**Hand-over after the visit: storage card for rack servers**

The customer builds rack servers and wants to add outside drive enclosures to them. They need a PCIe RAID controller card with two external SAS ports and a write cache that survives a power cut. Volume is 100,000 a year.

**Must fit**
- PCIe 3.0 x8 slot, low-profile board: 167.65 x 68.9 mm, parts up to 14.47 mm in front and 2.67 mm behind.
- Full-height PCIe bracket opening.
- Two SFF-8088 cables, four lanes each at 6 Gb/s.
- The server's own capacitor pack: 5.2 V, 175 J new, 125 J at end of life.

**Must do**
- Hold 1 GB of unwritten data and make it safe within 30 s of a power cut, on the pack alone.
- If the card dies, a technician moves that data to a new card without tools, with no more than 30 N at a fingertip.
- Take a 90 N pull on a latched cable, and 50 N sideways from a stiff one.
- Draw no more than 25 W, all from the slot.
- Keep the processor below 105 °C. Server air arrives at the end away from the bracket, at up to 55 °C and 1.5 m/s, and may leave 15 °C warmer.
- Leave no unbonded stretch longer than 10 mm round the ports, for radio noise.
- Weigh no more than 250 g.

The card is changed with the server off.

**Cost:** 110 dollars ex works, of which no more than 9 for everything that is neither chip nor circuit board.

**Maker:** an electronics firm with its own placement, soldering and test lines. It buys from the usual circle: turners, moulders, cable makers, platers, board houses, sheet-metal and press shops, foundries, extruders, spring makers, label printers, machinists and component distributors.

# The design

## What the slot and the power cut demand

The slot fixes the board's outline, its edge and the bracket. The open questions are where the memory sits, how 9 W leaves the processor, and how cable loads reach the chassis.

- **Backup:** 1.07 GB in 30 s is 36 MB/s. A new pack allows 175 J / 30 s = 5.8 W, an aged one 4.2 W. Five memories at 0.5 W and a flash at 0.7 W take 3.2 W at full power, before controller and converter losses.
- **Air:** 16 W at a 15 K rise needs 16 / (1.08 x 1005 x 0.015) = 1.0 l/s.
- **Slot current:** 16 W / 12 V = 1.3 A.

## Moving the data without standing too tall

The unwritten data must travel, so memory, flash and backup circuits share one plug-in cache board. A 244-contact mini-DIMM edge connects it.

| Choice | Alternative | Why it loses |
|---|---|---|
| Plug-in cache board | Memory soldered to the card | The data stays on the dead card |
| Cache board parallel to the main board | Upright | It is 47.3 mm high; the limit is 14.47 |
| Processor beside the ports | Processor at the far end | Cooler air, but port lanes about 100 mm longer |
| Sliced fins, 0.35 mm | Extruded fins, about 0.8 mm | The same gaps leave 13 fins across 28 mm instead of 16 |
| One cast cage for both ports | Two folded cages | Keys, stops, legs and screw bosses need more pieces or joints |

From the bracket the order is ports, processor, cache. The cage and its shield end at 33.3 mm, and the heat sink runs from 34.8 to 63.0 mm. The cache board's underside is 5.5 mm above the main board, so air passes below it and 2.4 mm coils fit there. A clear film on the coils keeps the cache board from touching them.

## Latches that also lift

Pressing 244 contacts home at about 0.45 N each takes 110 N. If the socket's two 1.5 mm pegs carried all of it, they would see 55 / 1.77 = 31 MPa. They have 0.1 mm of play, though, so the solder joints take the load first, which is to be tested.

A latch at each end holds the cache board by a notch. Pushed outward through 30°, its foot lifts the board 2.9 mm. With 30 N at the top of the head, 10.7 mm above the pivot, the foot's tip at 5.6 mm pushes with 57 N. Each pivot stub then carries about 32 N at 0.75 mm from its root, or 60 MPa. Pushed on against its stop, which bears 4.85 mm out, it is about 68 MPa. Glass-filled PPS, with a strength of about 180 MPa, stands that, and also the 260 °C oven that the latches pass through in their socket.

The open near latch reaches 67.1 mm, which leaves 4.1 mm beside the heat sink for the edge of a fingertip. The model still keeps that room, and the far latch therefore passes the board's end by 1.25 mm.

## Nine watts under a low ceiling

The sink has 60 short fins, each 5.7 x 10.5 mm, with 72 cm² of fin face. A 20 x 20 x 0.5 mm pad at 5 W/mK adds 0.25 K/W, or 2.3 K. If the air's 15 K rise comes off the remaining 48 K, the fins need 9 / (0.0072 x 33) = 38 W/m²K, which is modest for 1.5 m/s in 1.45 mm gaps. Copper would spread heat better, but the 9 dollar aim decides for aluminium.

Two sprung push pins hold the sink, with no back plate. Each spring gives about 2.1 N/mm x 2.5 mm = 5 N. The sink's top is 14.2 mm above the board.

Forty 3.6 mm holes in the bracket give 407 mm², so 1.0 l/s leaves at 2.5 m/s.

## Cable loads at the nose

Nine cast legs are soldered into the board. A 90 N pull gives each 10 N, or 5.7 MPa in shear. The board passes it through two M3 screws to the bracket's ears, and the chassis wall backs the bracket.

A 50 N side load at the nose's tip tries to tip the cage about its rear edge, 38.3 mm away. If the two outer front legs held alone, at 25.6 mm, they would share 75 N: 37 N each, or 21 MPa, where cast zinc breaks at about 280. Two M2 screws clamp the rear.

The mass limit allows zinc: even a solid block of the cage's length, width and height would weigh 84 g.

## Closing the radio gap

The cage's flange stands 1.24 mm from the bracket. A sprung frame with 16 fingers bridges this, at 5.3 mm pitch along the long sides. The one finger on each short side springs from a corner, so that its tip bears in the middle, 9.7 mm of seam from its neighbours. A tip 2 mm off the middle would leave about 12 mm at one corner.

A thin shield closes the cage's open rear. Fixed only at its ends, it would leave about 36 mm unbonded. Three more tabs are therefore staked along its lip, 9.5 mm apart, and its foot is soldered to the board's earth at three spots between the screws, 9.0 mm apart. Across the front, the two outer legs alone would leave 38.7 mm; three legs between them make that 9.7 mm.

## Pieces, materials and processes

| Piece | Material | Process and what it asks |
|---|---|---|
| Main and cache boards | FR4 | Routed and bevelled; round inside corners |
| Bracket | DC01 steel 0.86, nickel-plated | Progressive die; reliefs beside bends, collars for threads |
| Port cage | Zinc, nickel-plated | Die casting with one slide; draft, bays open to the board |
| Cage shield | Nickel silver 0.2 | Progressive die; one strip width |
| Cage gasket | Stainless 301, 0.15 | Progressive die; slits round each finger |
| Heat sink | Aluminium 6063-T6 | Extruded ribs sliced into fins; flat base, ears clear of fins |
| Pin springs | Stainless 304 | Coiled |
| Latches | PPS-GF40 | Moulded, parted in the middle plane |
| Insulator | Polycarbonate V0, 0.25 | Steel-rule die |
| Labels | Polyester 0.1 | Steel-rule die; three sizes serve nine places |

Chips, coils, receptacles, socket, thermal pad, push pins, screws and toothed washers are bought. The capacitor pack's connector and the small parts come with the circuit layout.

## Order of assembly

1. Snap the latches into the socket, then reflow it with the processor, coils and receptacles.
2. Stake the shield to the cage. Set both over the receptacles, screw from behind, and solder the legs and the three spots along the shield's foot.
3. Stick on the film and labels.
4. Fit pins, springs and pad to the sink, and press it on.
5. Slip the gasket over the nose, slide the bracket on and drive its two screws.
6. Press the finished cache board in; it shuts the latches.

## Check against the brief

- **Board outline: missed at one place.** The board is 167.65 x 68.9 mm, but the far latch passes its end by 1.25 mm shut and about 6 mm open. The latches must swing up off the card instead of sideways, and stay within its end as the socket does, which stops 0.45 mm short of it. Open, they stand above the height limit, so the cache board must be changed with the card out of the server.
- **Heights: met at nominal sizes.** 14.2 mm in front at the fins, which leaves only 0.27 mm for the tolerances of processor, pad and sink, still to be added up; 2.2 mm behind at the push pins.
- **Slot, bracket opening and two SFF-8088 ports: met** in their nominal mating sizes: a 51.3 mm edge with a 1.9 mm key, an 18.42 x 120 mm bracket and 17.8 x 6.35 mm mouths. The bracket's 0.86 mm is the upper limit, so the tolerances of sheet and plating must lie below it. The 6 Gb/s lanes are still to be laid out and tested.
- **Slot power: met by the budget**, 16 W of the 25 allowed: processor 9 W, memories and flash 3.2 W, and 3.8 W for converters and small parts.
- **Data safe in 30 s: to be tested.** I estimate 27 s. With the memories and flash at full power, an aged pack leaves only about 1 W for the controller and converter losses, whose draw must be worked out before release.
- **Moving the data: no tool needed for the cache board; force missed.** I estimate up to 20 N at the latch for lifting, to be tested, but pressing home takes 110 N, or 55 N at each of two thumbs. The upward-swinging latches must draw the board in as they are pressed down over its ends, clear of the heat sink, with the socket's towers and the board's notches reshaped to suit. With the foot's 5.6 mm arm and a 20 mm lever that asks 55 x 5.6 / 20 = 15 N each, which leaves about as much again for friction, to be tested. The model that follows doesn't have these latches yet, and they hold up its release. Changing the card itself may take a driver for the chassis screw; the customer must say whether the chassis can do without.
- **Cable loads: to be tested.** The legs hold by calculation; the solder, the board and the bracket's ears under the side load are still open.
- **Processor below 105 °C: to be tested.** I estimate 96 °C in 55 °C air. The cache board and converters may first warm the air by 7 / 16 x 15 = 6.6 K, making about 103 °C; if the test shows more than 105 °C, the sink must be extended with more fins into the free space toward the board's top edge, since copper would gain only about 1 K.
- **15 °C air rise: to be tested**; it needs 1.0 l/s.
- **Bonding every 10 mm: missed at the shield's sides.** From the end tab round to the screw the seam is 1.6 + 8.2 + 2.3 = 12.1 mm, so the shield needs a further tab staked halfway up each side, which isn't in the model yet. Elsewhere the longest stretches are 9.7 mm at the gasket's corners, 38.7 / 4 = 9.7 mm across the front, 38 / 4 = 9.5 mm along the shield's lip and 35.8 / 4 = 9.0 mm along its foot.
- **Mass: to be weighed.** I estimate 111 g before copper and small parts.
- **Cost: not costed.** Quotes for 100,000 a year must show 110 dollars in all, and 9 for what is neither chip nor board. One casting for both ports, the aluminium sink, push pins and shared labels serve it.

Another weak spot is the gasket. With rigid roots its fingers would reach about 1,350 MPa, above the 965 MPa or so at which full-hard 301 yields. The narrow frame gives way and lowers this; by how much is to be worked out, and the fingers' 8° of spring cut if it isn't enough. Permanent set must then be tested, above all on the short sides, whose fingers spring from the stiffer corners.

design.py (build123d, millimetres) builds the pieces and their assembly, and ends with product, the parts list, where each made piece names the folder of its shop programs. Its other words: bodies: what moves as one, the first standing still; joins: how the copies of a body hold; joints: a tree, each at 0 in the pose drawn; holds_by: the pair that keeps a setting, or hand, or load; flexible: thin and springy; stops: copies that meet at the end of a range; followers: pushed along until they touch; order: each copy with the way it comes from, and how far; show: about six seconds of the product at work; stands: false if it is held, hung or bolted down; mounted: what a wall, door or bench holds; set: formed after fitting; comes_out: pulls right out; pushed: stays until it is moved on; part_of: the larger machine; yearly: how many are made in a year; spec: the ratings, loads, sizes and flows of such a product; tools: tool points with their payload.

FILE: design.py
"""SAS RAID controller card: PCIe x8, low profile, two external ports, plug-in cache module.

Pieces on the card are drawn as the board lies on a bench: X from the bracket, Y up from the fingers, Z out of the parts side.
"""
from math import asin, degrees, radians, tan

from build123d import *


# Main board: PCIe CEM low-profile card, x8 edge
BOARD_L, BOARD_H, BOARD_T = 167.65, 68.9, 1.57
KEY_X, KEY_W, KEY_H = 57.15, 1.9, 8.4
EDGE_X0, EDGE_X1 = KEY_X - 12.15, KEY_X + 39.15
EDGE_H, FOOT_Y, FOOT_L = 12.75, 4.5, 15
BEVEL, BEVEL_DEPTH = 20, 1.4
GUARD_X, GUARD_W = 37.3, 8  # tab that keeps the card out of a PCI slot
MOUNT_X, MOUNT_YS, MOUNT_D = 7.4, (9.2, 63.5), 3.2
BOARD_R, TAB_LEAD, DIMM_LEAD = 0.8, 0.5, 0.3  # corners; chamfers at the ends and keys of both plug-in edges
CARD_Z = 15.15  # fingers' edge over the bracket's tip

# Bracket: PCIe CEM full height; X across from the board's back, Y up from the tip, Z outward
SHEET, BEND_R = 0.86, 0.5
BRACKET_W, BRACKET_H, BRACKET_GAP = 18.42, 120, 1.04
LEFT, RIGHT = -SHEET, BRACKET_W - SHEET
TONGUE_W, TONGUE_H = 10.2, 7
TAB_SHIFT, TAB_DEPTH, SHOULDER_Y = 3.15, 11.43, 114.5
TAB_SLOT_W, TAB_SLOT_AT = 4.42, 5.08  # for the chassis screw
RIB_YS, RIB_DEPTH = (20.9, 109.1), 3.6
EAR_W, EAR_DEPTH, COLLAR_H = 8.4, 13.5, 1  # tapped collars
RELIEF_W, RELIEF_PAST = 1.6, 0.45
VENT_D, VENT_PITCH, VENT_Y = 3.6, 4.5, 15.6
VENT_COLUMNS = {4.6: (0, 1, *range(13, 23)),  # the rows that each column has
                8.65: tuple(row + 0.5 for row in (-1, 0, 1, *range(13, 22))),
                12.7: (*range(5), *range(12, 23))}
WINDOW_PLAY, WINDOW_R = 0.25, 0.5
BRACKET_WASHER = (3.2, 6, 0.4)  # DIN 6797: bore, outside, thickness

# Port cage: two SFF-8088 mouths; Y from its middle, Z from the board's face
PORT_Y, PORT_PITCH = 36.5, 19.05
MOUTH_W, MOUTH_H, MOUTH_Z, MOUTH_LEAD = 17.8, 6.35, 1.05, 0.3
NOSE_X, NOSE_W, NOSE_Z = -5.2, 38.8, 0.35  # PCIe CEM: the chassis window begins 0.35 over the board's face
CAGE_END, CAGE_W, CAGE_H = 33.1, 40.4, 8.2
FLANGE_X, FLANGE_T, FLANGE_OVER, RAMP_X = 0.2, 1.4, 1.5, 3.5
BAY_X = 13  # floor and keys guide the plug this far, up to the receptacle's pads
PORT_KEY, SIDE_KEY_Z = 1.1, MOUTH_Z + 4.85
HOOK_X, HOOK_PITCH, HOOK_L, HOOK_W = -3.4, 8.4, 1.4, 2  # holes for the plug's latch
DENT_L, DENT_W, DENT_DEPTH = 5.5, 3.7, 0.15
RECEPTACLE_X, RECEPTACLE = 20.5, (12.5, 13.4, 5.85)  # SFF-8086, 26 contacts
PADDLE_SLOT, PADDLE_Z = (6.5, 11.8, 1.2), MOUTH_Z + 2.95  # its contacts are not drawn
RECEPTACLE_PEGS, RECEPTACLE_PEG_D, RECEPTACLE_HOLE = (-6, 6), 1.4, 1.55
PLUG_STOP_X, PLUG_STOP = RECEPTACLE_X - RECEPTACLE[0] / 2 + 2.9, (1.2, 10, 1.2)  # stops the paddle 1.1 short of the slot's floor
BOSS_L, BOSS_W, CAGE_THREAD, CAGE_THREAD_DEPTH, CAGE_DRILL_DEPTH = 4.6, 4.6, 2, 5, 6
CAGE_WASHER = (2.2, 4.5, 0.3)
LEG_XS, LEG_D, LEG_L, LEG_HOLE = (7.5, 16, 24.5), 1.5, 2.4, 1.7  # soldered in earthed holes
CAGE_SCREWS = [(CAGE_END - BOSS_L / 2, side * (CAGE_W - BOSS_W) / 2) for side in (-1, 1)]
CAGE_LEGS = [(x, side * (CAGE_W / 2 - 0.85)) for x in LEG_XS for side in (-1, 1)]
CAGE_LEGS += [(LEG_XS[0], part * (CAGE_W / 2 - 0.85)) for part in (-0.5, 0, 0.5)]  # bond the floor across the front
PORTS = [side * PORT_PITCH / 2 for side in (-1, 1)]
DRAFT, SLIDE_DRAFT = 1, 0.25

# Rear shield: its foot is screwed down under the cage and soldered between the screws, its lip laps the roof, and five tabs are staked into pits
SHIELD_T, SHIELD_R, SHIELD_W, SHIELD_HOLE = 0.2, 0.2, 40, 2.4
LIP_L, CLIP_W, CLIP_L, STAKE_L, STAKE_ANGLE = 1, 2, 1.6, 0.7, 45
CLIPS = [part * (SHIELD_W - CLIP_W) / 2 for part in (-1, -0.5, 0, 0.5, 1)]
RIM_L, RIM_T = 3.5, 0.6  # thickens the bays' roof under the pits

# Gasket: a frame round the nose, whose spring fingers reach from the cage's flange to the bracket
GASKET_T, GASKET_R, GASKET_PLAY = 0.15, 0.6, 0.05
FINGER_L, FINGER_W, FINGER_SLIT, FINGER_PITCH, FINGERS = 4.2, 0.7, 0.25, 5.3, 7
FINGER_RISE, FINGER_FREE = degrees(asin((BRACKET_GAP + FLANGE_X - GASKET_T) / FINGER_L)), 8  # as fitted; so much more when free
GASKET = (NOSE_W + 2 * FLANGE_OVER, CAGE_H - NOSE_Z + 2 * FLANGE_OVER)
GASKET_HOLE = (NOSE_W + 2 * GASKET_PLAY, CAGE_H - NOSE_Z + 2 * GASKET_PLAY)
FINGER_ROOTS = [Rot(0, 0, turn) * root for turn in (0, 180) for root in (  # each finger points along its X, with the frame's edge at +Y
    *[Pos(FINGER_PITCH * (n - (FINGERS - 1) / 2) - FINGER_L, (GASKET[1] - FINGER_W) / 2) for n in range(FINGERS)],
    Pos((GASKET[0] - FINGER_W) / 2, FINGER_L) * Rot(0, 0, -90))]  # its tip bears in the middle of the short side

# Processor and heat sink
SINK_AT = (48.9, 33.6)
CHIP_W, CHIP_H, LID_W, LID_H = 23, 1.7, 20, 0.6
PAD_T = 0.5
SINK_L, SINK_W, SINK_BASE = 28.2, 28, 1.5
FIN_T, FIN_PITCH, FIN_H, FINS = 0.35, 1.8, 10.5, 16
CUT_W, CUT_PITCH, CUTS = 1.8, 7.5, 3
PIN_X, PIN_Y, PIN_HOLE, SINK_EAR_R = 11.8, 14.5, 2.4, 2.3
PIN_D, PIN_HEAD_D, PIN_HEAD_H, BARB_D, BARB_L, BARB_SLIT, BARB_FLATS = 2.3, 3.6, 1, 3, 2.2, 1.2, 1.6
SPRING_D, SPRING_WIRE, SPRING_L, SPRING_FREE = 3.4, 0.4, 4.9, 7.4
SINK_Z = BOARD_T + CHIP_H + PAD_T
PINS = [(SINK_AT[0] + side * PIN_X, SINK_AT[1] + side * PIN_Y) for side in (-1, 1)]

# Cache module: JEDEC mini-DIMM edge, 244 contacts at 0.6; origin in the middle of that edge
MODULE_AT, MODULE_Z = (120.45, 21.3), 7.6
DIMM_L, MODULE_L, MODULE_H, MODULE_T = 82, 90.5, 47.3, 1
DIMM_KEY_X, DIMM_KEY_W, DIMM_KEY_H = 2.4, 1, 4
NOTCH_Y0, NOTCH_Y1, NOTCH_DEPTH = 8.6, 12.3, 1.7
STEP_Y = 28  # the edge is cut back beside the heat sink
DIMM_BEVEL_DEPTH = 0.4
MODULE_HOLES = [(-42.2, 44.4, 3), (42.2, 44.4, 3), (41.4, 15.4, 2.7), (-39.2, 6, 1.8), (39.2, 6, 1.8)]
DRAM, DRAMS = (9, 13, 1.1), [(-30.2, 20), (-17.8, 20), (6.2, 18.2), (18.4, 20), (30.6, 20)]
FLASH, FLASH_AT = (18, 12, 1.1), (29, 39)

# Socket and latches; Y from the module's edge, Z from the module's middle plane
SOCKET_L, SOCKET_Y0, SOCKET_Y1, SOCKET_FACE = 93.5, -3, 3.7, 2.8
TOWER_W, TOWER_Y0, TOWER_Y1, TOWER_FACE, TOWER_RECESS, GUIDE_W = 7.4, -7.2, 7.6, 3.8, 0.5, 3.3
SLOT_PLAY, END_PLAY, SOCKET_FOOT = 0.1, 0.15, (3, 3)  # the bought socket's contacts and tails are not drawn
PEG_X, PEG_Y, PEG_D, PEG_HOLE = 43.5, -4.5, 1.5, 1.7
PIVOT_X, PIVOT_Y, PIVOT_D, PIVOT_L, PIVOT_SNAP = 44.95, 2.6, 1.6, 5.8, 0.3
CHEEK_ROOT, CHEEK_SLIT, GUIDE_SLIT = -8.3, 1, 0.4  # a tower's cheeks spring apart from this far under the pivot
LATCH_T, LATCH_HEAD_T, LATCH_OPEN, LATCH_PLAY = 3, 6, 30, 0.1
NOSE_AT, NOSE_R = (4.4, 7.4), 1  # latch sizes count from its pivot
HEAD_Y, HEAD_BACK, HEAD_TOP, NECK_X = 5.4, -3.5, 10.7, 2.1
GRIP_RIBS, GRIP_STEP = 4, 0.6
TOE_X, TOE_Y, TOE_T, HEEL_Y = 5.6, -2.8, 1.3, -6.6  # ejecting foot
EJECT, MODULE_TRAVEL = 2.9, 9  # the feet lift the module out of the contacts; then it leaves the towers
DETENT_AT, DETENT_R, DETENT_H = (-0.6, 3.8), 0.9, 0.25

# Films
FILM_T, FILM_R = 0.1, 0.6
LONG_LABEL, SERIAL_LABEL, TEST_LABEL = (36, 7.5), (25.4, 5.3), (7.5, 7.5)
CAGE_LABEL_AT, SOCKET_LABEL_AT, BOARD_SERIAL_AT = (21, 1.7), (20.5, 0.2), (82.2, 10.4)
MODULE_LABEL_AT, MODULE_SERIAL_AT, BOARD_TESTS_AT = (18.2, 21.7), (-26, 22), [(65, 11.4), (69.4, 52), (57, 54.8)]
INSULATOR, INSULATOR_T, INSULATOR_AT = (31, 32.5), 0.25, (88.2, 52)
COIL, COILS = (7.3, 6.6, 2.4), [(84.5, 40.5), (84.5, 63), (99, 52)]  # they carry the insulator

ON_FLOOR = (Align.CENTER, Align.CENTER, Align.MIN)
VENTS = [(x, VENT_Y + row * VENT_PITCH) for x, rows in VENT_COLUMNS.items() for row in rows]
EAR_YS = [CARD_Z + y for y in MOUNT_YS]
WINDOW = (CAGE_H - NOSE_Z + 2 * WINDOW_PLAY, NOSE_W + 2 * WINDOW_PLAY)
WINDOW_AT = (BOARD_T + (CAGE_H + NOSE_Z) / 2, CARD_Z + PORT_Y)
BOARD_HOLES = [(GUARD_X, MOUNT_YS[0], MOUNT_D), *[(x, y, PIN_HOLE) for x, y in PINS],
               *[(MODULE_AT[0] + side * PEG_X, MODULE_AT[1] + PEG_Y, PEG_HOLE) for side in (-1, 1)],
               *[(RECEPTACLE_X, PORT_Y + y + peg, RECEPTACLE_HOLE) for y in PORTS for peg in RECEPTACLE_PEGS]]
EARTH_HOLES = [*[(MOUNT_X, y, MOUNT_D) for y in MOUNT_YS], *[(x, PORT_Y + y, CAGE_THREAD + 0.2) for x, y in CAGE_SCREWS],
               *[(x, PORT_Y + y, LEG_HOLE) for x, y in CAGE_LEGS]]


def rounded(corners):
    """A face through the corners (x, y) or (x, y, radius)."""
    face = Face(Wire.make_polygon([corner[:2] for corner in corners]))
    for x, y, radius in (corner for corner in corners if len(corner) == 3):
        face = face.fillet_2d(radius, [face.vertices().sort_by_distance((x, y, 0))[0]])
    return face if face.normal_at().Z > 0 else -face


def board_outline():
    notch_x, notch_y = FLANGE_X + FLANGE_T + 0.3, NOSE_W / 2 + FLANGE_OVER + 0.4  # room for the cage's flange
    guard_0, guard_1 = GUARD_X - GUARD_W / 2, GUARD_X + GUARD_W / 2
    corners = [(0, FOOT_Y), (FOOT_L, FOOT_Y), (FOOT_L, EDGE_H), (guard_0, EDGE_H), (guard_0, FOOT_Y), (guard_1, FOOT_Y),
               (guard_1, EDGE_H), (EDGE_X0, EDGE_H), (EDGE_X0, 0), (EDGE_X1, 0), (EDGE_X1, EDGE_H), (BOARD_L, EDGE_H),
               (BOARD_L, BOARD_H), (0, BOARD_H), (0, PORT_Y + notch_y + 1), (notch_x, PORT_Y + notch_y),
               (notch_x, PORT_Y - notch_y), (0, PORT_Y - notch_y - 1)]
    with BuildSketch() as outline:
        add(rounded([(x, y, BOARD_R) if y else (x, y) for x, y in corners]))
        with Locations((KEY_X, 0)):
            SlotOverall(2 * KEY_H, KEY_W, rotation=90, mode=Mode.SUBTRACT)
        chamfer(outline.vertices().group_by(Axis.Y)[0], TAB_LEAD)
    return outline.face()


def module_outline():
    edge, wide, notch = DIMM_L / 2, MODULE_L / 2, DIMM_L / 2 - NOTCH_DEPTH
    corners = [(-edge, 0), (edge, 0), (edge, NOTCH_Y0), (notch, NOTCH_Y0, BOARD_R), (notch, NOTCH_Y1, BOARD_R),
               (wide, NOTCH_Y1, BOARD_R), (wide, MODULE_H, BOARD_R), (-wide, MODULE_H, BOARD_R), (-wide, STEP_Y, BOARD_R),
               (-notch, STEP_Y, BOARD_R), (-notch, NOTCH_Y0, BOARD_R), (-edge, NOTCH_Y0)]
    with BuildSketch() as outline:
        add(rounded(corners))
        with Locations((DIMM_KEY_X, 0)):
            SlotOverall(2 * DIMM_KEY_H, DIMM_KEY_W, rotation=90, mode=Mode.SUBTRACT)
        chamfer(outline.vertices().group_by(Axis.Y)[0], DIMM_LEAD)
    return outline.face()


def bare_board(outline, thickness, holes, bevel_depth):
    with BuildPart() as board:
        extrude(outline, thickness, dir=(0, 0, 1))
        for x, y, d in holes:
            with Locations((x, y)):
                Hole(d / 2)
        rise = bevel_depth * tan(radians(BEVEL))
        with BuildSketch(Plane.YZ):
            Polygon((0, 0), (bevel_depth, 0), (0, rise), align=None)
            Polygon((0, thickness), (0, thickness - rise), (bevel_depth, thickness), align=None)
        extrude(amount=BOARD_L, both=True, mode=Mode.SUBTRACT)
    return board.part


def make_main_board():
    return bare_board(board_outline(), BOARD_T, BOARD_HOLES + EARTH_HOLES, BEVEL_DEPTH)


def make_cache_board():
    return bare_board(module_outline(), MODULE_T, MODULE_HOLES, DIMM_BEVEL_DEPTH)


def bracket_edges(ear=0, rib=0, tab=0):
    """The left and right edge from the tip up; ears, rib and tab lie flat beyond their bends by these lengths."""
    tongue = (BRACKET_W - TONGUE_W) / 2
    top, round_end = BRACKET_H - BEND_R + tab, RELIEF_W / 2 - 0.1

    def flange(edge, root, way, y0, y1, flat):
        relief, tip, r = root - way * RELIEF_PAST, root + way * flat, (1,) if flat else ()
        return [(edge, y0 - RELIEF_W, 0.45), (relief, y0 - RELIEF_W, round_end), (relief, y0, round_end if flat else 0.4), (tip, y0, *r),
                (tip, y1, *r), (relief, y1, round_end if flat else 0.4), (relief, y1 + RELIEF_W, round_end), (edge, y1 + RELIEF_W, 0.45)]

    left = [(LEFT + tongue, 0, 1.5), (LEFT + tongue, TONGUE_H, 1), (LEFT, TONGUE_H + tongue, 1)]
    right = [(RIGHT - tongue, 0, 1.5), (RIGHT - tongue, TONGUE_H, 1), (RIGHT, TONGUE_H + tongue, 1)]
    for y in EAR_YS:
        left += flange(LEFT, BEND_R, -1, y - EAR_W / 2, y + EAR_W / 2, ear)
    right += flange(RIGHT, RIGHT - SHEET - BEND_R, 1, *RIB_YS, rib)
    for edge, x in ((left, LEFT), (right, RIGHT)):
        edge += [(x, SHOULDER_Y, 1), (x - TAB_SHIFT, SHOULDER_Y + TAB_SHIFT, 1), (x - TAB_SHIFT, top, *((1.5,) if tab else ()))]
    return left, right


def bent_leg(plane, width, reach, t, r, corner=0):
    """A square bend and its leg. The sheet lies behind the plane's origin along -X, from Y = 0 to -t; the leg ends at Y = reach."""
    with BuildPart() as leg:
        with BuildSketch(plane):
            with Locations((0, r)):
                Circle(r + t)
                Circle(r, mode=Mode.SUBTRACT)
                Rectangle(r + t, r + t, align=(Align.MIN, Align.MAX), mode=Mode.INTERSECT)
            with Locations((r, r)):
                Rectangle(t, reach - r, align=Align.MIN)
        extrude(amount=width / 2, both=True)
        if corner:
            fillet(leg.edges().filter_by(Axis(plane.origin, plane.x_dir)).group_by(Axis(plane.origin, plane.y_dir))[-1], corner)
    return leg.part


def make_bracket():
    left, right = bracket_edges()
    with BuildPart() as bracket:
        with BuildSketch():
            add(rounded(right + left[::-1]))
            with Locations(VENTS):
                Circle(VENT_D / 2, mode=Mode.SUBTRACT)
            with Locations(WINDOW_AT):
                RectangleRounded(*WINDOW, WINDOW_R, mode=Mode.SUBTRACT)
        extrude(amount=SHEET)
        # top tab, outward, with the slot for the chassis screw
        add(bent_leg(Plane(((LEFT + RIGHT) / 2 - TAB_SHIFT, BRACKET_H - BEND_R, SHEET), (0, 1, 0), (1, 0, 0)),
                     BRACKET_W, TAB_DEPTH - SHEET, SHEET, BEND_R, 1.5))
        with BuildSketch(Plane.XZ.offset(-BRACKET_H)):
            with Locations((LEFT - TAB_SHIFT, SHEET + TAB_SLOT_AT)):
                SlotCenterToCenter(2 * TAB_SHIFT, TAB_SLOT_W)
        extrude(amount=-SHEET, mode=Mode.SUBTRACT)
        # stiffening rib and two ears, inward
        add(bent_leg(Plane((RIGHT - SHEET - BEND_R, sum(RIB_YS) / 2, 0), (1, 0, 0), (0, 1, 0)),
                     RIB_YS[1] - RIB_YS[0], RIB_DEPTH - SHEET, SHEET, BEND_R, 1))
        for y in EAR_YS:
            add(bent_leg(Plane((BEND_R, y, 0), (-1, 0, 0), (0, -1, 0)), EAR_W, EAR_DEPTH - SHEET, SHEET, BEND_R, 1))
            with Locations(Plane((0, y, -BRACKET_GAP - MOUNT_X), z_dir=(-1, 0, 0))):
                Cylinder((3 + SHEET) / 2, SHEET + COLLAR_H, align=ON_FLOOR)
                Cylinder(3 / 2, SHEET + COLLAR_H, align=ON_FLOOR, mode=Mode.SUBTRACT)  # M3
    return bracket.part


def drafted_block(x0, x1, width, z0, z1):
    """A block that narrows both ways from the nose's underside, where the die parts."""
    with BuildPart() as block:
        with BuildSketch(Plane.XY.offset(NOSE_Z)) as plan:
            with Locations(((x0 + x1) / 2, 0)):
                Rectangle(x1 - x0, width)
        for z in {z0, z1} - {NOSE_Z}:
            extrude(plan.sketch, z - NOSE_Z, taper=DRAFT)
    return block.part


def cage_mouths():
    """The keyed mouths, from their lead-ins to the bays."""
    with BuildPart() as mouths:
        with BuildSketch(Plane.YZ.offset(BAY_X)):
            for y in PORTS:
                with Locations((y, MOUTH_Z)):
                    Rectangle(MOUTH_W, MOUTH_H, align=(Align.CENTER, Align.MIN))
                with Locations((y, MOUTH_Z + MOUTH_H), (y - MOUTH_W / 2, SIDE_KEY_Z), (y + MOUTH_W / 2, SIDE_KEY_Z)):
                    Rectangle(PORT_KEY, PORT_KEY, mode=Mode.SUBTRACT)
        extrude(amount=NOSE_X + MOUTH_LEAD - BAY_X, taper=-SLIDE_DRAFT)
        extrude(mouths.faces().group_by(Axis.X)[0], MOUTH_LEAD, taper=-30)
    return mouths.part


def cage_bays():
    """The two bays, open toward the board and at the rear, less the screw bosses and the plug stops; and room for the shield's foot."""
    roof = MOUTH_Z + MOUTH_H
    with BuildPart() as bays:
        with BuildSketch(Plane.XY.offset(roof)):
            with Locations([(BAY_X, y) for y in PORTS]):
                Rectangle(CAGE_END + 1 - BAY_X, MOUTH_W, align=(Align.MIN, Align.CENTER))
            with Locations([(x + 1, y) for x, y in CAGE_SCREWS]):
                RectangleRounded(BOSS_L + 2, BOSS_W, 1, mode=Mode.SUBTRACT)
        extrude(amount=-roof, taper=-DRAFT)
        fillet(bays.edges().group_by(Axis.Z)[-1].filter_by(Axis.X).filter_by(lambda e: e.length > 2 * BOSS_L), 0.4)
        with Locations([(PLUG_STOP_X, y, roof) for y in PORTS]):
            Box(*PLUG_STOP, align=(Align.MIN, Align.CENTER, Align.MAX), mode=Mode.SUBTRACT)
        with BuildSketch(Plane.XY.offset(roof)):  # thicker roof under the shield's pits
            with Locations((CAGE_END - RIM_L, 0)):
                Rectangle(RIM_L + 2, CAGE_W, align=(Align.MIN, Align.CENTER))
        extrude(amount=-RIM_T, taper=DRAFT, mode=Mode.SUBTRACT)
        with BuildSketch(Plane.XZ):
            toe, heel = CAGE_END - BOSS_L - SHIELD_T, CAGE_END - SHIELD_R
            Polygon((toe - SHIELD_T, 0), (CAGE_END, 0), (CAGE_END, NOSE_Z), (heel, SHIELD_T), (toe, SHIELD_T), align=None)
        extrude(amount=CAGE_W / 2 + 1, both=True)
    return bays.part

def cage_rear(z):
    """X of the drafted rear face at this height."""
    return CAGE_END - (z - NOSE_Z) * tan(radians(DRAFT))

def cage_blank():
    """The cage as cast."""
    with BuildPart() as cage:
        add(drafted_block(FLANGE_X + FLANGE_T / 2, CAGE_END, CAGE_W, 0, CAGE_H))
        fillet(cage.edges().group_by(Axis.Z)[-1].sort_by(Axis.X)[-1], SHIELD_R)
        add(drafted_block(NOSE_X - 1, FLANGE_X + FLANGE_T / 2, NOSE_W, NOSE_Z, CAGE_H))
        split(bisect_by=Plane.YZ.offset(NOSE_X))
        add(drafted_block(FLANGE_X, FLANGE_X + FLANGE_T, GASKET[0], NOSE_Z - FLANGE_OVER, CAGE_H + FLANGE_OVER))
        with BuildSketch(Plane.XZ):  # ramp behind the flange
            Polygon((FLANGE_X + FLANGE_T / 2, CAGE_H), (RAMP_X, CAGE_H), (FLANGE_X + FLANGE_T / 2, CAGE_H + FLANGE_OVER / 2), align=None)
        extrude(amount=SHIELD_W / 2, both=True)
        add([cage_mouths(), cage_bays()], mode=Mode.SUBTRACT)
        for x, ys, size, depth in (
                (HOOK_X, [y + side * HOOK_PITCH / 2 for y in PORTS for side in (-1, 1)], (HOOK_L, HOOK_W), CAGE_H - MOUTH_H),
                (RAMP_X + DENT_L / 2, [0], (DENT_L, DENT_W), DENT_DEPTH)):
            with BuildSketch(Plane.XY.offset(CAGE_H)):
                with Locations([(x, y) for y in ys]):
                    Rectangle(*size)
            extrude(amount=-depth, taper=DRAFT, mode=Mode.SUBTRACT)
        with BuildSketch(*[Plane((cage_rear(CAGE_H) - CLIP_L, y, CAGE_H), (-1, 0, 0), (0, 1, 0)) for y in CLIPS]):  # pits for the shield's tabs
            Polygon((0, 0), Vector(STAKE_L + 0.1, 0).rotate(Axis.Z, -STAKE_ANGLE), (1, -0.6), (1.1, 0), align=None)
        extrude(amount=CLIP_W / 2 + 0.3, both=True, mode=Mode.SUBTRACT)
        with BuildSketch():
            with Locations(CAGE_LEGS):
                Circle(LEG_D / 2)
        extrude(amount=-LEG_L, taper=2 * DRAFT)
    return cage.part


def make_port_cage():
    with BuildPart() as cage:
        add(cage_blank())
        with Locations(CAGE_SCREWS):
            Cylinder(CAGE_THREAD / 2, CAGE_THREAD_DEPTH, align=ON_FLOOR, mode=Mode.SUBTRACT)
            Cylinder(0.8 * CAGE_THREAD / 2, CAGE_DRILL_DEPTH, align=ON_FLOOR, mode=Mode.SUBTRACT)
    return cage.part


def folded(middle, t, r, width):
    """A strip whose middle runs through these (x, z), bent to the inside radius r."""
    with BuildPart() as strip:
        with BuildSketch(Plane.XZ):
            with BuildLine():
                FilletPolyline(*middle, radius=r + t / 2)
            trace(line_width=t)
        extrude(amount=width / 2, both=True)
    return strip.part


def make_cage_shield(stake=STAKE_ANGLE):
    """Drawn in place on the cage. Its tabs are flat until they are staked."""
    low, high = SHIELD_T / 2, CAGE_H + SHIELD_T / 2
    back = [(cage_rear(z) + SHIELD_T / 2, z) for z in (low, high)]
    knee = Vector(cage_rear(CAGE_H) - CLIP_L - SHIELD_T / 2 * tan(radians(STAKE_ANGLE / 2)), high)
    tab = [knee, knee + Vector(-STAKE_L, 0).rotate(Axis.Z, stake)] if stake else [knee - (STAKE_L, 0)]
    with BuildPart() as shield:
        add(folded([(CAGE_END - BOSS_L, low), *back, *tab], SHIELD_T, SHIELD_R, SHIELD_W))
        with Locations([(cage_rear(CAGE_H) - LIP_L, (y0 + y1) / 2, CAGE_H) for y0, y1 in zip(CLIPS, CLIPS[1:])]):
            Box(BOSS_L, CLIPS[1] - CLIPS[0] - CLIP_W, 2 * STAKE_L, align=(Align.MAX, Align.CENTER, Align.CENTER), mode=Mode.SUBTRACT)
        with Locations(CAGE_SCREWS):
            Hole(SHIELD_HOLE / 2, SHIELD_T)
    return shield.part


def make_cage_gasket():
    tip = Vector(FINGER_L, 0).rotate(Axis.Z, FINGER_RISE)
    finger = folded([(-FINGER_SLIT, 0), (0, 0), tip], GASKET_T, GASKET_R, FINGER_W).moved(Pos(0, 0, GASKET_T / 2))
    with BuildPart() as gasket:
        with BuildSketch():
            Rectangle(*GASKET)
            Rectangle(*GASKET_HOLE, mode=Mode.SUBTRACT)
            with Locations([root * Pos(FINGER_L / 2, 0) for root in FINGER_ROOTS]):
                Rectangle(FINGER_L + 2 * FINGER_SLIT, FINGER_W + 2 * FINGER_SLIT, mode=Mode.SUBTRACT)
        extrude(amount=GASKET_T)
        add([root * finger for root in FINGER_ROOTS])
    return gasket.part


def make_receptacle():
    with BuildPart() as receptacle:
        Box(*RECEPTACLE, align=ON_FLOOR)
        with Locations((-RECEPTACLE[0] / 2, 0, PADDLE_Z)):
            Box(*PADDLE_SLOT, align=(Align.MIN, Align.CENTER, Align.CENTER), mode=Mode.SUBTRACT)
        chamfer(receptacle.faces().sort_by(Axis.X)[0].inner_wires()[0].edges(), 0.4)
        with Locations([(0, y) for y in RECEPTACLE_PEGS]):
            Cylinder(RECEPTACLE_PEG_D / 2, BOARD_T, align=(Align.CENTER, Align.CENTER, Align.MAX))
    return receptacle.part


def make_processor():
    with BuildPart() as chip:
        Box(CHIP_W, CHIP_W, CHIP_H - LID_H, align=ON_FLOOR)
        Box(LID_W, LID_W, CHIP_H, align=ON_FLOOR)
    return chip.part


def make_package(size):
    with BuildPart() as package:
        Box(*size, align=ON_FLOOR)
    return package.part


def make_film(size, thickness=FILM_T):
    with BuildPart() as film:
        with BuildSketch():
            RectangleRounded(*size, FILM_R)
        extrude(amount=thickness)
    return film.part


def sink_outline():
    """Corners of the base with its two ears, anticlockwise."""
    x, y, ear_x, ear_y = SINK_L / 2, SINK_W / 2, PIN_X - SINK_EAR_R, PIN_Y + SINK_EAR_R
    half = [(x, -y), (x, ear_y, 2), (ear_x, ear_y, 2), (ear_x - SINK_EAR_R - (PIN_Y - y), y, 4)]
    return half + [(-x, -y, *r) for x, y, *r in half]


def make_heat_sink():
    with BuildPart() as sink:
        with BuildSketch():
            add(rounded(sink_outline()))
            with Locations((PIN_X, PIN_Y), (-PIN_X, -PIN_Y)):
                Circle(PIN_HOLE / 2, mode=Mode.SUBTRACT)
        extrude(amount=SINK_BASE)
        with BuildSketch(Plane.XY.offset(SINK_BASE)):
            with GridLocations(0, FIN_PITCH, 1, FINS):
                Rectangle(SINK_L, FIN_T)
            with GridLocations(CUT_PITCH, 0, CUTS, 1):
                Rectangle(CUT_W, SINK_W, mode=Mode.SUBTRACT)
            with Locations((SINK_L / 2, SINK_W / 2), (-SINK_L / 2, -SINK_W / 2)):  # two fins give way to each spring
                Rectangle(SINK_L - 2 * CUT_PITCH, 3.5 * FIN_PITCH, mode=Mode.SUBTRACT)
        extrude(amount=FIN_H)
    return sink.part


def make_push_pin():
    """The barb's shoulder is at Z = 0."""
    head = SINK_Z + SINK_BASE + SPRING_L
    with BuildPart() as pin:
        with BuildSketch(Plane.XZ):
            Polygon((0, -BARB_L), (PIN_D / 2 - 0.3, -BARB_L), (BARB_D / 2, -0.3), (BARB_D / 2, 0), (PIN_D / 2, 0), (PIN_D / 2, head),
                    (PIN_HEAD_D / 2, head), (PIN_HEAD_D / 2, head + PIN_HEAD_H), (0, head + PIN_HEAD_H), align=None)
        revolve(axis=Axis.Z)
        fillet(pin.edges().sort_by(Axis.Z)[-1], 0.5)
        Box(BARB_SLIT, BARB_D, 2 * (head - PIN_HEAD_H), mode=Mode.SUBTRACT)
        with Locations([(0, side * (BARB_FLATS + BARB_D) / 2) for side in (-1, 1)]):  # flats let the closed barb through its hole
            Box(BARB_D, BARB_D, BARB_L, align=(Align.CENTER, Align.CENTER, Align.MAX), mode=Mode.SUBTRACT)
    return pin.part


def make_pin_spring():
    with BuildPart() as spring:
        Cylinder(SPRING_D / 2, SPRING_L, align=ON_FLOOR)
        Hole(SPRING_D / 2 - SPRING_WIRE)
    return spring.part


def make_latch():
    nose_y0, nose_y1 = NOSE_AT[1] - NOSE_R, NOSE_AT[1] + NOSE_R
    grip = [(HEAD_BACK + 0.8 + GRIP_STEP * (rib + dx), HEAD_TOP - (HEAD_TOP - nose_y1) * (rib + dy) / GRIP_RIBS)
            for rib in range(GRIP_RIBS) for dx, dy in ((0, 0), (0.2, 1))]
    with BuildPart() as latch:
        with BuildSketch():  # lever with the ejecting foot
            add(rounded([(TOE_X, TOE_Y, 0.3), (NECK_X, TOE_Y, 0.4), (NECK_X, HEAD_Y), (HEAD_BACK, HEAD_Y), (HEAD_BACK, 4, 1.5),
                         (-2.8, 3, 1.5), (-2.8, -1, 2), (0.5, HEEL_Y, 2), (TOE_X, TOE_Y - TOE_T, 0.5)]))
        extrude(amount=LATCH_T / 2, both=True)
        with BuildSketch() as head:  # ribbed finger pad and nose
            add(rounded([(HEAD_BACK, HEAD_Y), (NECK_X, HEAD_Y), (NECK_X, nose_y0), (NOSE_AT[0], nose_y0), (NOSE_AT[0], nose_y1),
                         *grip[::-1], (HEAD_BACK, HEAD_TOP)]))
            with Locations(NOSE_AT):
                Circle(NOSE_R)
        extrude(amount=LATCH_T / 2, both=True)
        extrude(head.sketch.moved(Pos(0, 0, LATCH_T / 2)), (LATCH_HEAD_T - LATCH_T) / 2, taper=DRAFT)
        mirror(about=Plane.XY)
        Cylinder(PIVOT_D / 2, PIVOT_L)
        with BuildSketch(Plane.XZ):  # each pivot has a ramp on the side that goes in first, and a square back
            for side in (-1, 1):
                Polygon((0, side * PIVOT_L / 2), (PIVOT_D / 2, side * (PIVOT_L / 2 - PIVOT_SNAP)), (PIVOT_D / 2, side * PIVOT_L / 2), align=None)
        extrude(amount=PIVOT_D / 2, both=True, mode=Mode.SUBTRACT)
        with Locations([(*DETENT_AT, side * (LATCH_T / 2 + DETENT_H - DETENT_R)) for side in (-1, 1)]):
            Sphere(DETENT_R)
    return latch.part


def make_socket():
    floor, end = BOARD_T - MODULE_Z, SOCKET_L / 2
    toe, instep = (Vector(x, TOE_Y).rotate(Axis.Z, LATCH_OPEN) for x in (TOE_X + 1, NECK_X + 0.2))
    with BuildPart() as tower:  # the left one, about its latch's pivot
        x0, x1, guide_top = PIVOT_X - end, PIVOT_X - end + TOWER_W, NOSE_AT[1] - NOSE_R
        y0, y1 = TOWER_Y0 - PIVOT_Y, TOWER_Y1 - PIVOT_Y
        with BuildSketch(Plane.XY.offset(floor)):
            Polygon((x0, y0), (x1, y0), (x1, guide_top), (x1 - GUIDE_W, guide_top), (x1 - GUIDE_W, y1), (x0, y1), align=None)
        extrude(amount=TOWER_FACE - floor)
        with Locations((x1, SOCKET_Y0 - PIVOT_Y, floor)):
            Box(PIVOT_X - x1, SOCKET_Y1 - SOCKET_Y0, SOCKET_FACE - floor, align=Align.MIN)
        with BuildSketch():  # room for the latch; its roof stops the foot
            Polygon((x0, CHEEK_ROOT), (NECK_X + 1, CHEEK_ROOT), (NECK_X + 1, HEEL_Y), (toe.X, TOE_Y - TOE_T), (toe.X, y1), (x1, y1), (x1, 0),
                    instep, (x1 - GUIDE_W, 0.5), (x1 - GUIDE_W, y1), (x0, y1), align=None)
        extrude(amount=LATCH_T / 2 + LATCH_PLAY, both=True, mode=Mode.SUBTRACT)
        with Locations((x0, CHEEK_ROOT, TOWER_RECESS - TOWER_FACE)):  # frees the lower cheek from the floor
            Box(toe.X - x0, guide_top - CHEEK_ROOT, CHEEK_SLIT, align=(Align.MIN, Align.MIN, Align.MAX), mode=Mode.SUBTRACT)
        with Locations((x0, instep.Y)):  # parts the cheeks behind the module's groove
            Box(TOWER_W, guide_top - instep.Y, GUIDE_SLIT, align=(Align.MIN, Align.MIN, Align.CENTER), mode=Mode.SUBTRACT)
        with BuildSketch(Plane.XY.offset(TOWER_FACE)):
            add(rounded([(x0, y0), (1.1, y0), (1.1, 1, 1), (x0, 1)]))
        extrude(amount=-TOWER_RECESS, mode=Mode.SUBTRACT)
        with Locations((0, 0, TOWER_FACE)):
            Hole(PIVOT_D / 2 + LATCH_PLAY, 2 * TOWER_FACE)
        Box(-x0, PIVOT_D + 3 * LATCH_PLAY, PIVOT_L - 2 * PIVOT_SNAP, align=(Align.MAX, Align.CENTER, Align.CENTER), mode=Mode.SUBTRACT)
        with Locations(DETENT_AT):
            Cylinder(0.6, LATCH_T + 2 * DETENT_H + 2 * LATCH_PLAY, mode=Mode.SUBTRACT)
    with BuildPart() as socket:
        add(tower.part.moved(Pos(-PIVOT_X, PIVOT_Y)))
        mirror(about=Plane.YZ)
        Box(DIMM_L + 2 * END_PLAY, MODULE_H, MODULE_T + 2 * SLOT_PLAY, align=(Align.CENTER, Align.MIN, Align.CENTER), mode=Mode.SUBTRACT)
        with Locations((DIMM_KEY_X, 0)):
            Box(DIMM_KEY_W - 2 * SLOT_PLAY, DIMM_KEY_H - DIMM_KEY_W / 2, 2 * MODULE_T, align=(Align.CENTER, Align.MIN, Align.CENTER))
        with Locations((DIMM_KEY_X, TOWER_Y0, floor)):
            Box(SOCKET_FOOT[0], SOCKET_Y0 - TOWER_Y0, SOCKET_FOOT[1], align=(Align.CENTER, Align.MIN, Align.MIN))
        with Locations((-PEG_X, PEG_Y, floor), (PEG_X, PEG_Y, floor)):
            Cylinder(PEG_D / 2, BOARD_T, align=(Align.CENTER, Align.CENTER, Align.MAX))
    return socket.part


def make_screw(d, length, head_d, head_h):
    """ISO 7045 pan head with a cross recess."""
    with BuildPart() as screw:
        Cylinder(head_d / 2, head_h, align=ON_FLOOR)
        fillet(screw.edges().sort_by(Axis.Z)[-1], head_h / 2)
        Cylinder(d / 2, length, align=(Align.CENTER, Align.CENTER, Align.MAX))
        with BuildSketch(Plane.XY.offset(head_h)):
            Rectangle(d, d / 4)
            Rectangle(d / 4, d)
        extrude(amount=-head_h / 2, mode=Mode.SUBTRACT)
    return screw.part


def make_washer(bore, outside, thickness):
    """The twisted teeth are drawn flat"""
    with BuildPart() as washer:
        Cylinder(outside / 2, thickness, align=ON_FLOOR)
        Hole(bore / 2)
        with PolarLocations(outside / 2, 10):
            Box(outside / 5, outside / 10, 2 * thickness, mode=Mode.SUBTRACT)
    return washer.part


CARD = Plane((0, 0, CARD_Z), (0, 1, 0), (1, 0, 0)).location
FACE = CARD * Pos(0, 0, BOARD_T)
CAGE = FACE * Pos(0, PORT_Y)
SOCKET = CARD * Pos(*MODULE_AT, MODULE_Z)
CACHE = SOCKET * Pos(0, 0, MODULE_T / 2)
LATCHES = [SOCKET * Pos(-PIVOT_X, PIVOT_Y), SOCKET * Pos(PIVOT_X, PIVOT_Y) * Rot(0, 180, 0)]

if __name__ == "__main__":
    bracket_screw, cage_screw = make_screw(3, 4, 5.6, 2.4), make_screw(CAGE_THREAD, 6, 4, 1.6)
    bracket_washer, cage_washer = make_washer(*BRACKET_WASHER), make_washer(*CAGE_WASHER)
    receptacle, pin, spring, latch = make_receptacle(), make_push_pin(), make_pin_spring(), make_latch()
    dram, coil = make_package(DRAM), make_package(COIL)
    long_label, serial_label, test_label = map(make_film, (LONG_LABEL, SERIAL_LABEL, TEST_LABEL))
    assembly = Compound(children=[
        CARD * make_main_board(),  # Main board-1
        Plane.XZ.offset(BRACKET_GAP).location * make_bracket(),  # Bracket-1
        *[FACE * Pos(MOUNT_X, y) * bracket_washer for y in MOUNT_YS],  # Bracket washer
        *[FACE * Pos(MOUNT_X, y, BRACKET_WASHER[2]) * bracket_screw for y in MOUNT_YS],  # Bracket screw
        CAGE * make_port_cage(),  # Port cage-1
        CAGE * make_cage_shield(),  # Cage shield-1
        CAGE * Plane((FLANGE_X, 0, (CAGE_H + NOSE_Z) / 2), (0, -1, 0), (-1, 0, 0)).location * make_cage_gasket(),  # Cage gasket-1
        *[CAGE * Pos(x, y, -BOARD_T) * Rot(180, 0, 0) * cage_washer for x, y in CAGE_SCREWS],  # Cage washer
        *[CAGE * Pos(x, y, -BOARD_T - CAGE_WASHER[2]) * Rot(180, 0, 0) * cage_screw for x, y in CAGE_SCREWS],  # Cage screw
        *[CAGE * Pos(RECEPTACLE_X, y) * receptacle for y in PORTS],  # Port receptacle
        FACE * Pos(*SINK_AT) * make_processor(),  # RAID processor-1
        FACE * Pos(*SINK_AT, CHIP_H) * make_film((LID_W, LID_W), PAD_T),  # Thermal pad-1
        CARD * Pos(*SINK_AT, SINK_Z) * make_heat_sink(),  # Heat sink-1
        *[CARD * Pos(x, y) * pin for x, y in PINS],  # Push pin
        *[CARD * Pos(x, y, SINK_Z + SINK_BASE) * spring for x, y in PINS],  # Pin spring
        SOCKET * make_socket(),  # Cache socket-1
        *[place * latch for place in LATCHES],  # Latch
        FACE * Pos(*COILS[0]) * coil,  # Core coil-1
        *[FACE * Pos(x, y) * coil for x, y in COILS[1:]],  # Power coil
        FACE * Pos(*INSULATOR_AT, COIL[2]) * make_film(INSULATOR, INSULATOR_T),  # Insulator-1
        CACHE * Pos(0, 0, -MODULE_T) * make_cache_board(),  # Cache board-1
        *[CACHE * Pos(x, y) * dram for x, y in DRAMS],  # DRAM
        CACHE * Pos(*FLASH_AT) * make_package(FLASH),  # Backup flash-1
        CAGE * Pos(*CAGE_LABEL_AT, CAGE_H) * Rot(0, 0, 90) * long_label,  # Long label-1
        SOCKET * Pos(*SOCKET_LABEL_AT, SOCKET_FACE) * long_label,  # Long label-2
        CACHE * Pos(*MODULE_LABEL_AT, DRAM[2]) * long_label,  # Long label-3
        FACE * Pos(*BOARD_SERIAL_AT) * serial_label,  # Serial label-1
        CACHE * Pos(*MODULE_SERIAL_AT, DRAM[2]) * serial_label,  # Serial label-2
        *[FACE * Pos(x, y) * test_label for x, y in BOARD_TESTS_AT],  # Test label
        CACHE * Pos(*FLASH_AT, FLASH[2]) * test_label,  # Test label-4
    ])

DRAM_COPIES = [f"DRAM-{n + 1}" for n in range(len(DRAMS))]
COIL_COPIES = ["Core coil-1", "Power coil-1", "Power coil-2"]
REFLOWED = ["RAID processor-1", "Port receptacle-1", "Port receptacle-2", *COIL_COPIES]
BOARD_LABELS = ["Serial label-1", "Test label-1", "Test label-2", "Test label-3"]
OUT, BACK, UP, DOWN, FRONT, REAR = [1, 0, 0], [-1, 0, 0], [0, 0, 1], [0, 0, -1], [0, -1, 0], [0, 1, 0]
product = {
    "name": "SAS RAID controller card",
    "yearly": 100000,
    "part_of": "server",  # which also holds the capacitor pack
    "stands": False,
    "mounted": ["Bracket-1"],
    "pieces": {
        "Main board": {"folder": "main_board", "material": "FR4", "finish": "#a8782a plastic"},
        "Cache board": {"folder": "cache_board", "material": "FR4", "finish": "#1f4478 plastic"},
        "Bracket": {"folder": "bracket", "material": "steel DC01", "finish": "nickel",
                    "threads": [{"male": False, "d": 3, "pitch": 0.5, "from": [0, y, -BRACKET_GAP - MOUNT_X],
                                 "to": [-SHEET - COLLAR_H, y, -BRACKET_GAP - MOUNT_X]} for y in EAR_YS]},
        "Port cage": {"folder": "port_cage", "material": "zinc", "finish": "nickel"},
        "Cage shield": {"folder": "cage_shield", "material": "nickel silver", "finish": "nickel", "set": True},
        "Cage gasket": {"folder": "cage_gasket", "material": "stainless spring steel 301", "finish": "stainless steel", "flexible": True},
        "Heat sink": {"folder": "heat_sink", "material": "aluminium 6063-T6", "finish": "aluminium"},
        "Pin spring": {"folder": "pin_spring", "material": "stainless steel 304", "finish": "stainless steel"},
        # the latches go through the reflow oven in their socket, so their plastic bears 260 C
        "Latch": {"folder": "latch", "material": "PPS-GF40", "finish": "#efe6cc plastic"},

        "Insulator": {"folder": "insulator", "material": "PC V0", "finish": "clear"},
        "Long label": {"folder": "long_label", "material": "PET", "finish": "white plastic"},
        "Serial label": {"folder": "serial_label", "material": "PET", "finish": "white plastic"},
        "Test label": {"folder": "test_label", "material": "PET", "finish": "white plastic"},
        "Bracket screw": {"bought": "ISO7045 M3x4"},

        "Cage screw": {"bought": "ISO7045 M2x6"},
        "Bracket washer": {"bought": "toothed lock washer DIN 6797 A 3.2", "material": "spring steel", "finish": "zinc steel", "grams": 0.05},
        "Cage washer": {"bought": "toothed lock washer DIN 6797 A 2.2", "material": "spring steel", "finish": "zinc steel", "grams": 0.02},
        "Thermal pad": {"bought": "thermal pad 20 x 20 x 0.5, ceramic-filled silicone, 5 W/mK", "material": "silicone", "finish": "grey rubber", "grams": 0.6},
        "Push pin": {"bought": "heat sink push pin 2.3 x 10, brass", "material": "brass", "finish": "brass", "grams": 0.3, "flexible": True},
        "Port receptacle": {"bought": "mini-SAS receptacle SFF-8086, 26 contacts, right angle", "material": "LCP", "finish": "black plastic", "grams": 1.5},
        "Cache socket": {"bought": "mini-DIMM socket, 244 contacts, right angle", "material": "LCP", "finish": "#2b2d33 plastic", "grams": 11},
        "RAID processor": {"bought": "RAID-on-chip, BGA-484 23 x 23, 1.0 V 9 W", "finish": "nickel", "grams": 4},
        "Core coil": {"bought": "moulded power inductor 7.3 x 6.6 x 2.4, 0.47 uH 13 A", "finish": "dark grey plastic", "grams": 0.6},
        "Power coil": {"bought": "moulded power inductor 7.3 x 6.6 x 2.4, 2.2 uH 7 A", "finish": "dark grey plastic", "grams": 0.6},
        "DRAM": {"bought": "DDR3 SDRAM 2 Gbit x16, FBGA-96 9 x 13, 1.5 V 0.5 W", "finish": "black plastic", "grams": 0.3},
        "Backup flash": {"bought": "NAND flash 16 Gbit, BGA-132 12 x 18, 3.3 V 0.7 W", "finish": "black plastic", "grams": 0.5},
    },
    "bodies": {"card": ["Main board-1"], "near latch": ["Latch-1"], "far latch": ["Latch-2"],
               "module": ["Cache board-1", *DRAM_COPIES, "Backup flash-1", "Long label-3", "Serial label-2", "Test label-4"]},
    "joins": [
        *[[part, "Main board-1", "solder"] for part in (*REFLOWED, "Cache socket-1", "Port cage-1", "Cage shield-1")],
        *[[part, "Cache board-1", "solder"] for part in (*DRAM_COPIES, "Backup flash-1")],
        *[[film, "Main board-1", "glue"] for film in BOARD_LABELS],
        *[["Insulator-1", coil, "glue"] for coil in COIL_COPIES], ["Cage shield-1", "Port cage-1", "stake"],
        ["Long label-1", "Port cage-1", "glue"], ["Long label-2", "Cache socket-1", "glue"],
        *[["Long label-3", dram, "glue"] for dram in DRAM_COPIES[2:]], *[["Serial label-2", dram, "glue"] for dram in DRAM_COPIES[:2]],
        ["Test label-4", "Backup flash-1", "glue"], ["Thermal pad-1", "Heat sink-1", "glue"],
        ["Push pin-1", "Main board-1", "snap"], ["Push pin-2", "Main board-1", "snap"],
        ["Latch-1", "Cache socket-1", "snap"], ["Latch-2", "Cache socket-1", "snap"],
    ],
    "joints": [
        {"name": "module", "type": "slide", "on": "card", "moves": "module", "at": SOCKET.position, "axis": UP, "range": [0, MODULE_TRAVEL], "comes_out": True},
        {"name": "near latch", "type": "hinge", "on": "card", "moves": "near latch", "at": LATCHES[0].position, "axis": OUT,
         "range": [0, LATCH_OPEN], "holds_by": ["Latch-1", "Cache socket-1"]},
        {"name": "far latch", "type": "hinge", "on": "card", "moves": "far latch", "at": LATCHES[1].position, "axis": BACK,
         "range": [0, LATCH_OPEN], "holds_by": ["Latch-2", "Cache socket-1"]},
    ],
    # the module shuts each latch into its detent; a finger opens it, and its foot then lifts the module
    "followers": [{"joint": "near latch", "between": ["Latch-1", "Cache board-1"], "pushed": True},
                  {"joint": "far latch", "between": ["Latch-2", "Cache board-1"], "pushed": True}],
    "stops": [{"joint": "module", "at": 0, "between": ["Cache board-1", "Cache socket-1"]},
              {"joint": "near latch", "at": LATCH_OPEN, "between": ["Latch-1", "Cache socket-1"]},
              {"joint": "far latch", "at": LATCH_OPEN, "between": ["Latch-2", "Cache socket-1"]}],
    "order": [
        {"put": ["Main board-1"]},
        {"group": "socket", "steps": [{"put": ["Cache socket-1"]}, {"put": ["Latch-1"], "from": FRONT, "travel": 8},
                                      {"put": ["Latch-2"], "from": REAR, "travel": 8}]},
        {"put": ["@socket"], "from": OUT, "travel": 20},
        {"put": REFLOWED, "from": OUT, "travel": 20},
        {"group": "cage", "steps": [{"put": ["Port cage-1"]}, {"put": ["Cage shield-1"], "from": REAR, "travel": 10}]},
        {"put": ["@cage"], "from": OUT, "travel": 20},
        {"put": ["Cage washer-1", "Cage washer-2"], "from": BACK, "travel": 10},
        {"put": ["Cage screw-1", "Cage screw-2"], "from": BACK, "travel": 10},
        {"put": ["Insulator-1", *BOARD_LABELS, "Long label-1", "Long label-2"], "from": OUT, "travel": 20},
        *[{"group": f"pin {n}", "steps": [{"put": [f"Pin spring-{n}"]}, {"put": [f"Push pin-{n}"], "from": OUT, "travel": 15}]} for n in (1, 2)],
        {"group": "cooler", "steps": [{"put": ["Heat sink-1"]}, *[{"put": [f"@pin {n}"], "from": OUT, "travel": 20} for n in (1, 2)],
                                      {"put": ["Thermal pad-1"], "from": BACK, "travel": 10}]},
        {"put": ["@cooler"], "from": OUT, "travel": 20},
        {"put": ["Cage gasket-1"], "from": FRONT, "travel": 10},
        {"put": ["Bracket-1"], "from": FRONT, "travel": 20},
        {"put": ["Bracket washer-1", "Bracket washer-2"], "from": OUT, "travel": 20},
        {"put": ["Bracket screw-1", "Bracket screw-2"], "from": OUT, "travel": 20},
        {"group": "cache", "steps": [{"put": ["Cache board-1"]}, {"put": [*DRAM_COPIES, "Backup flash-1"], "from": OUT, "travel": 10},
                                     {"put": ["Long label-3", "Serial label-2", "Test label-4"], "from": OUT, "travel": 10}]},
        {"put": ["@cache"], "from": UP, "travel": 50},  # the latches stand open
    ],
    "show": [{"move": {"module": EJECT, "near latch": LATCH_OPEN, "far latch": LATCH_OPEN}, "seconds": 1}, {"move": {"module": MODULE_TRAVEL}, "seconds": 1},
             {"move": {"module": 0}, "seconds": 2}, {"light": True, "seconds": 2}],
    "spec": {"mates": [["Main board-1", "PCIe card"], ["Bracket-1", "PCIe bracket"], ["Port cage-1", "SFF-8088 cage"]],
             "swap": {"pull": UP, "grip": "Bracket-1", "tools": True},
             "air": {"in": REAR, "watts": 16, "rise": 15, "m_s": 1.5}, "volts": 12, "watts": 16,
             "loads": [{"on": "Port cage-1", "newtons": 90, "way": FRONT},  # a pull on a latched cable
                       {"on": "Port cage-1", "newtons": 50, "way": OUT},  # a stiff cable bent aside
                       {"on": "Cache board-1", "newtons": 110, "way": DOWN},  # pressing the module home
                       {"joint": "near latch", "newtons": 30}, {"joint": "far latch", "newtons": 30}]},
}
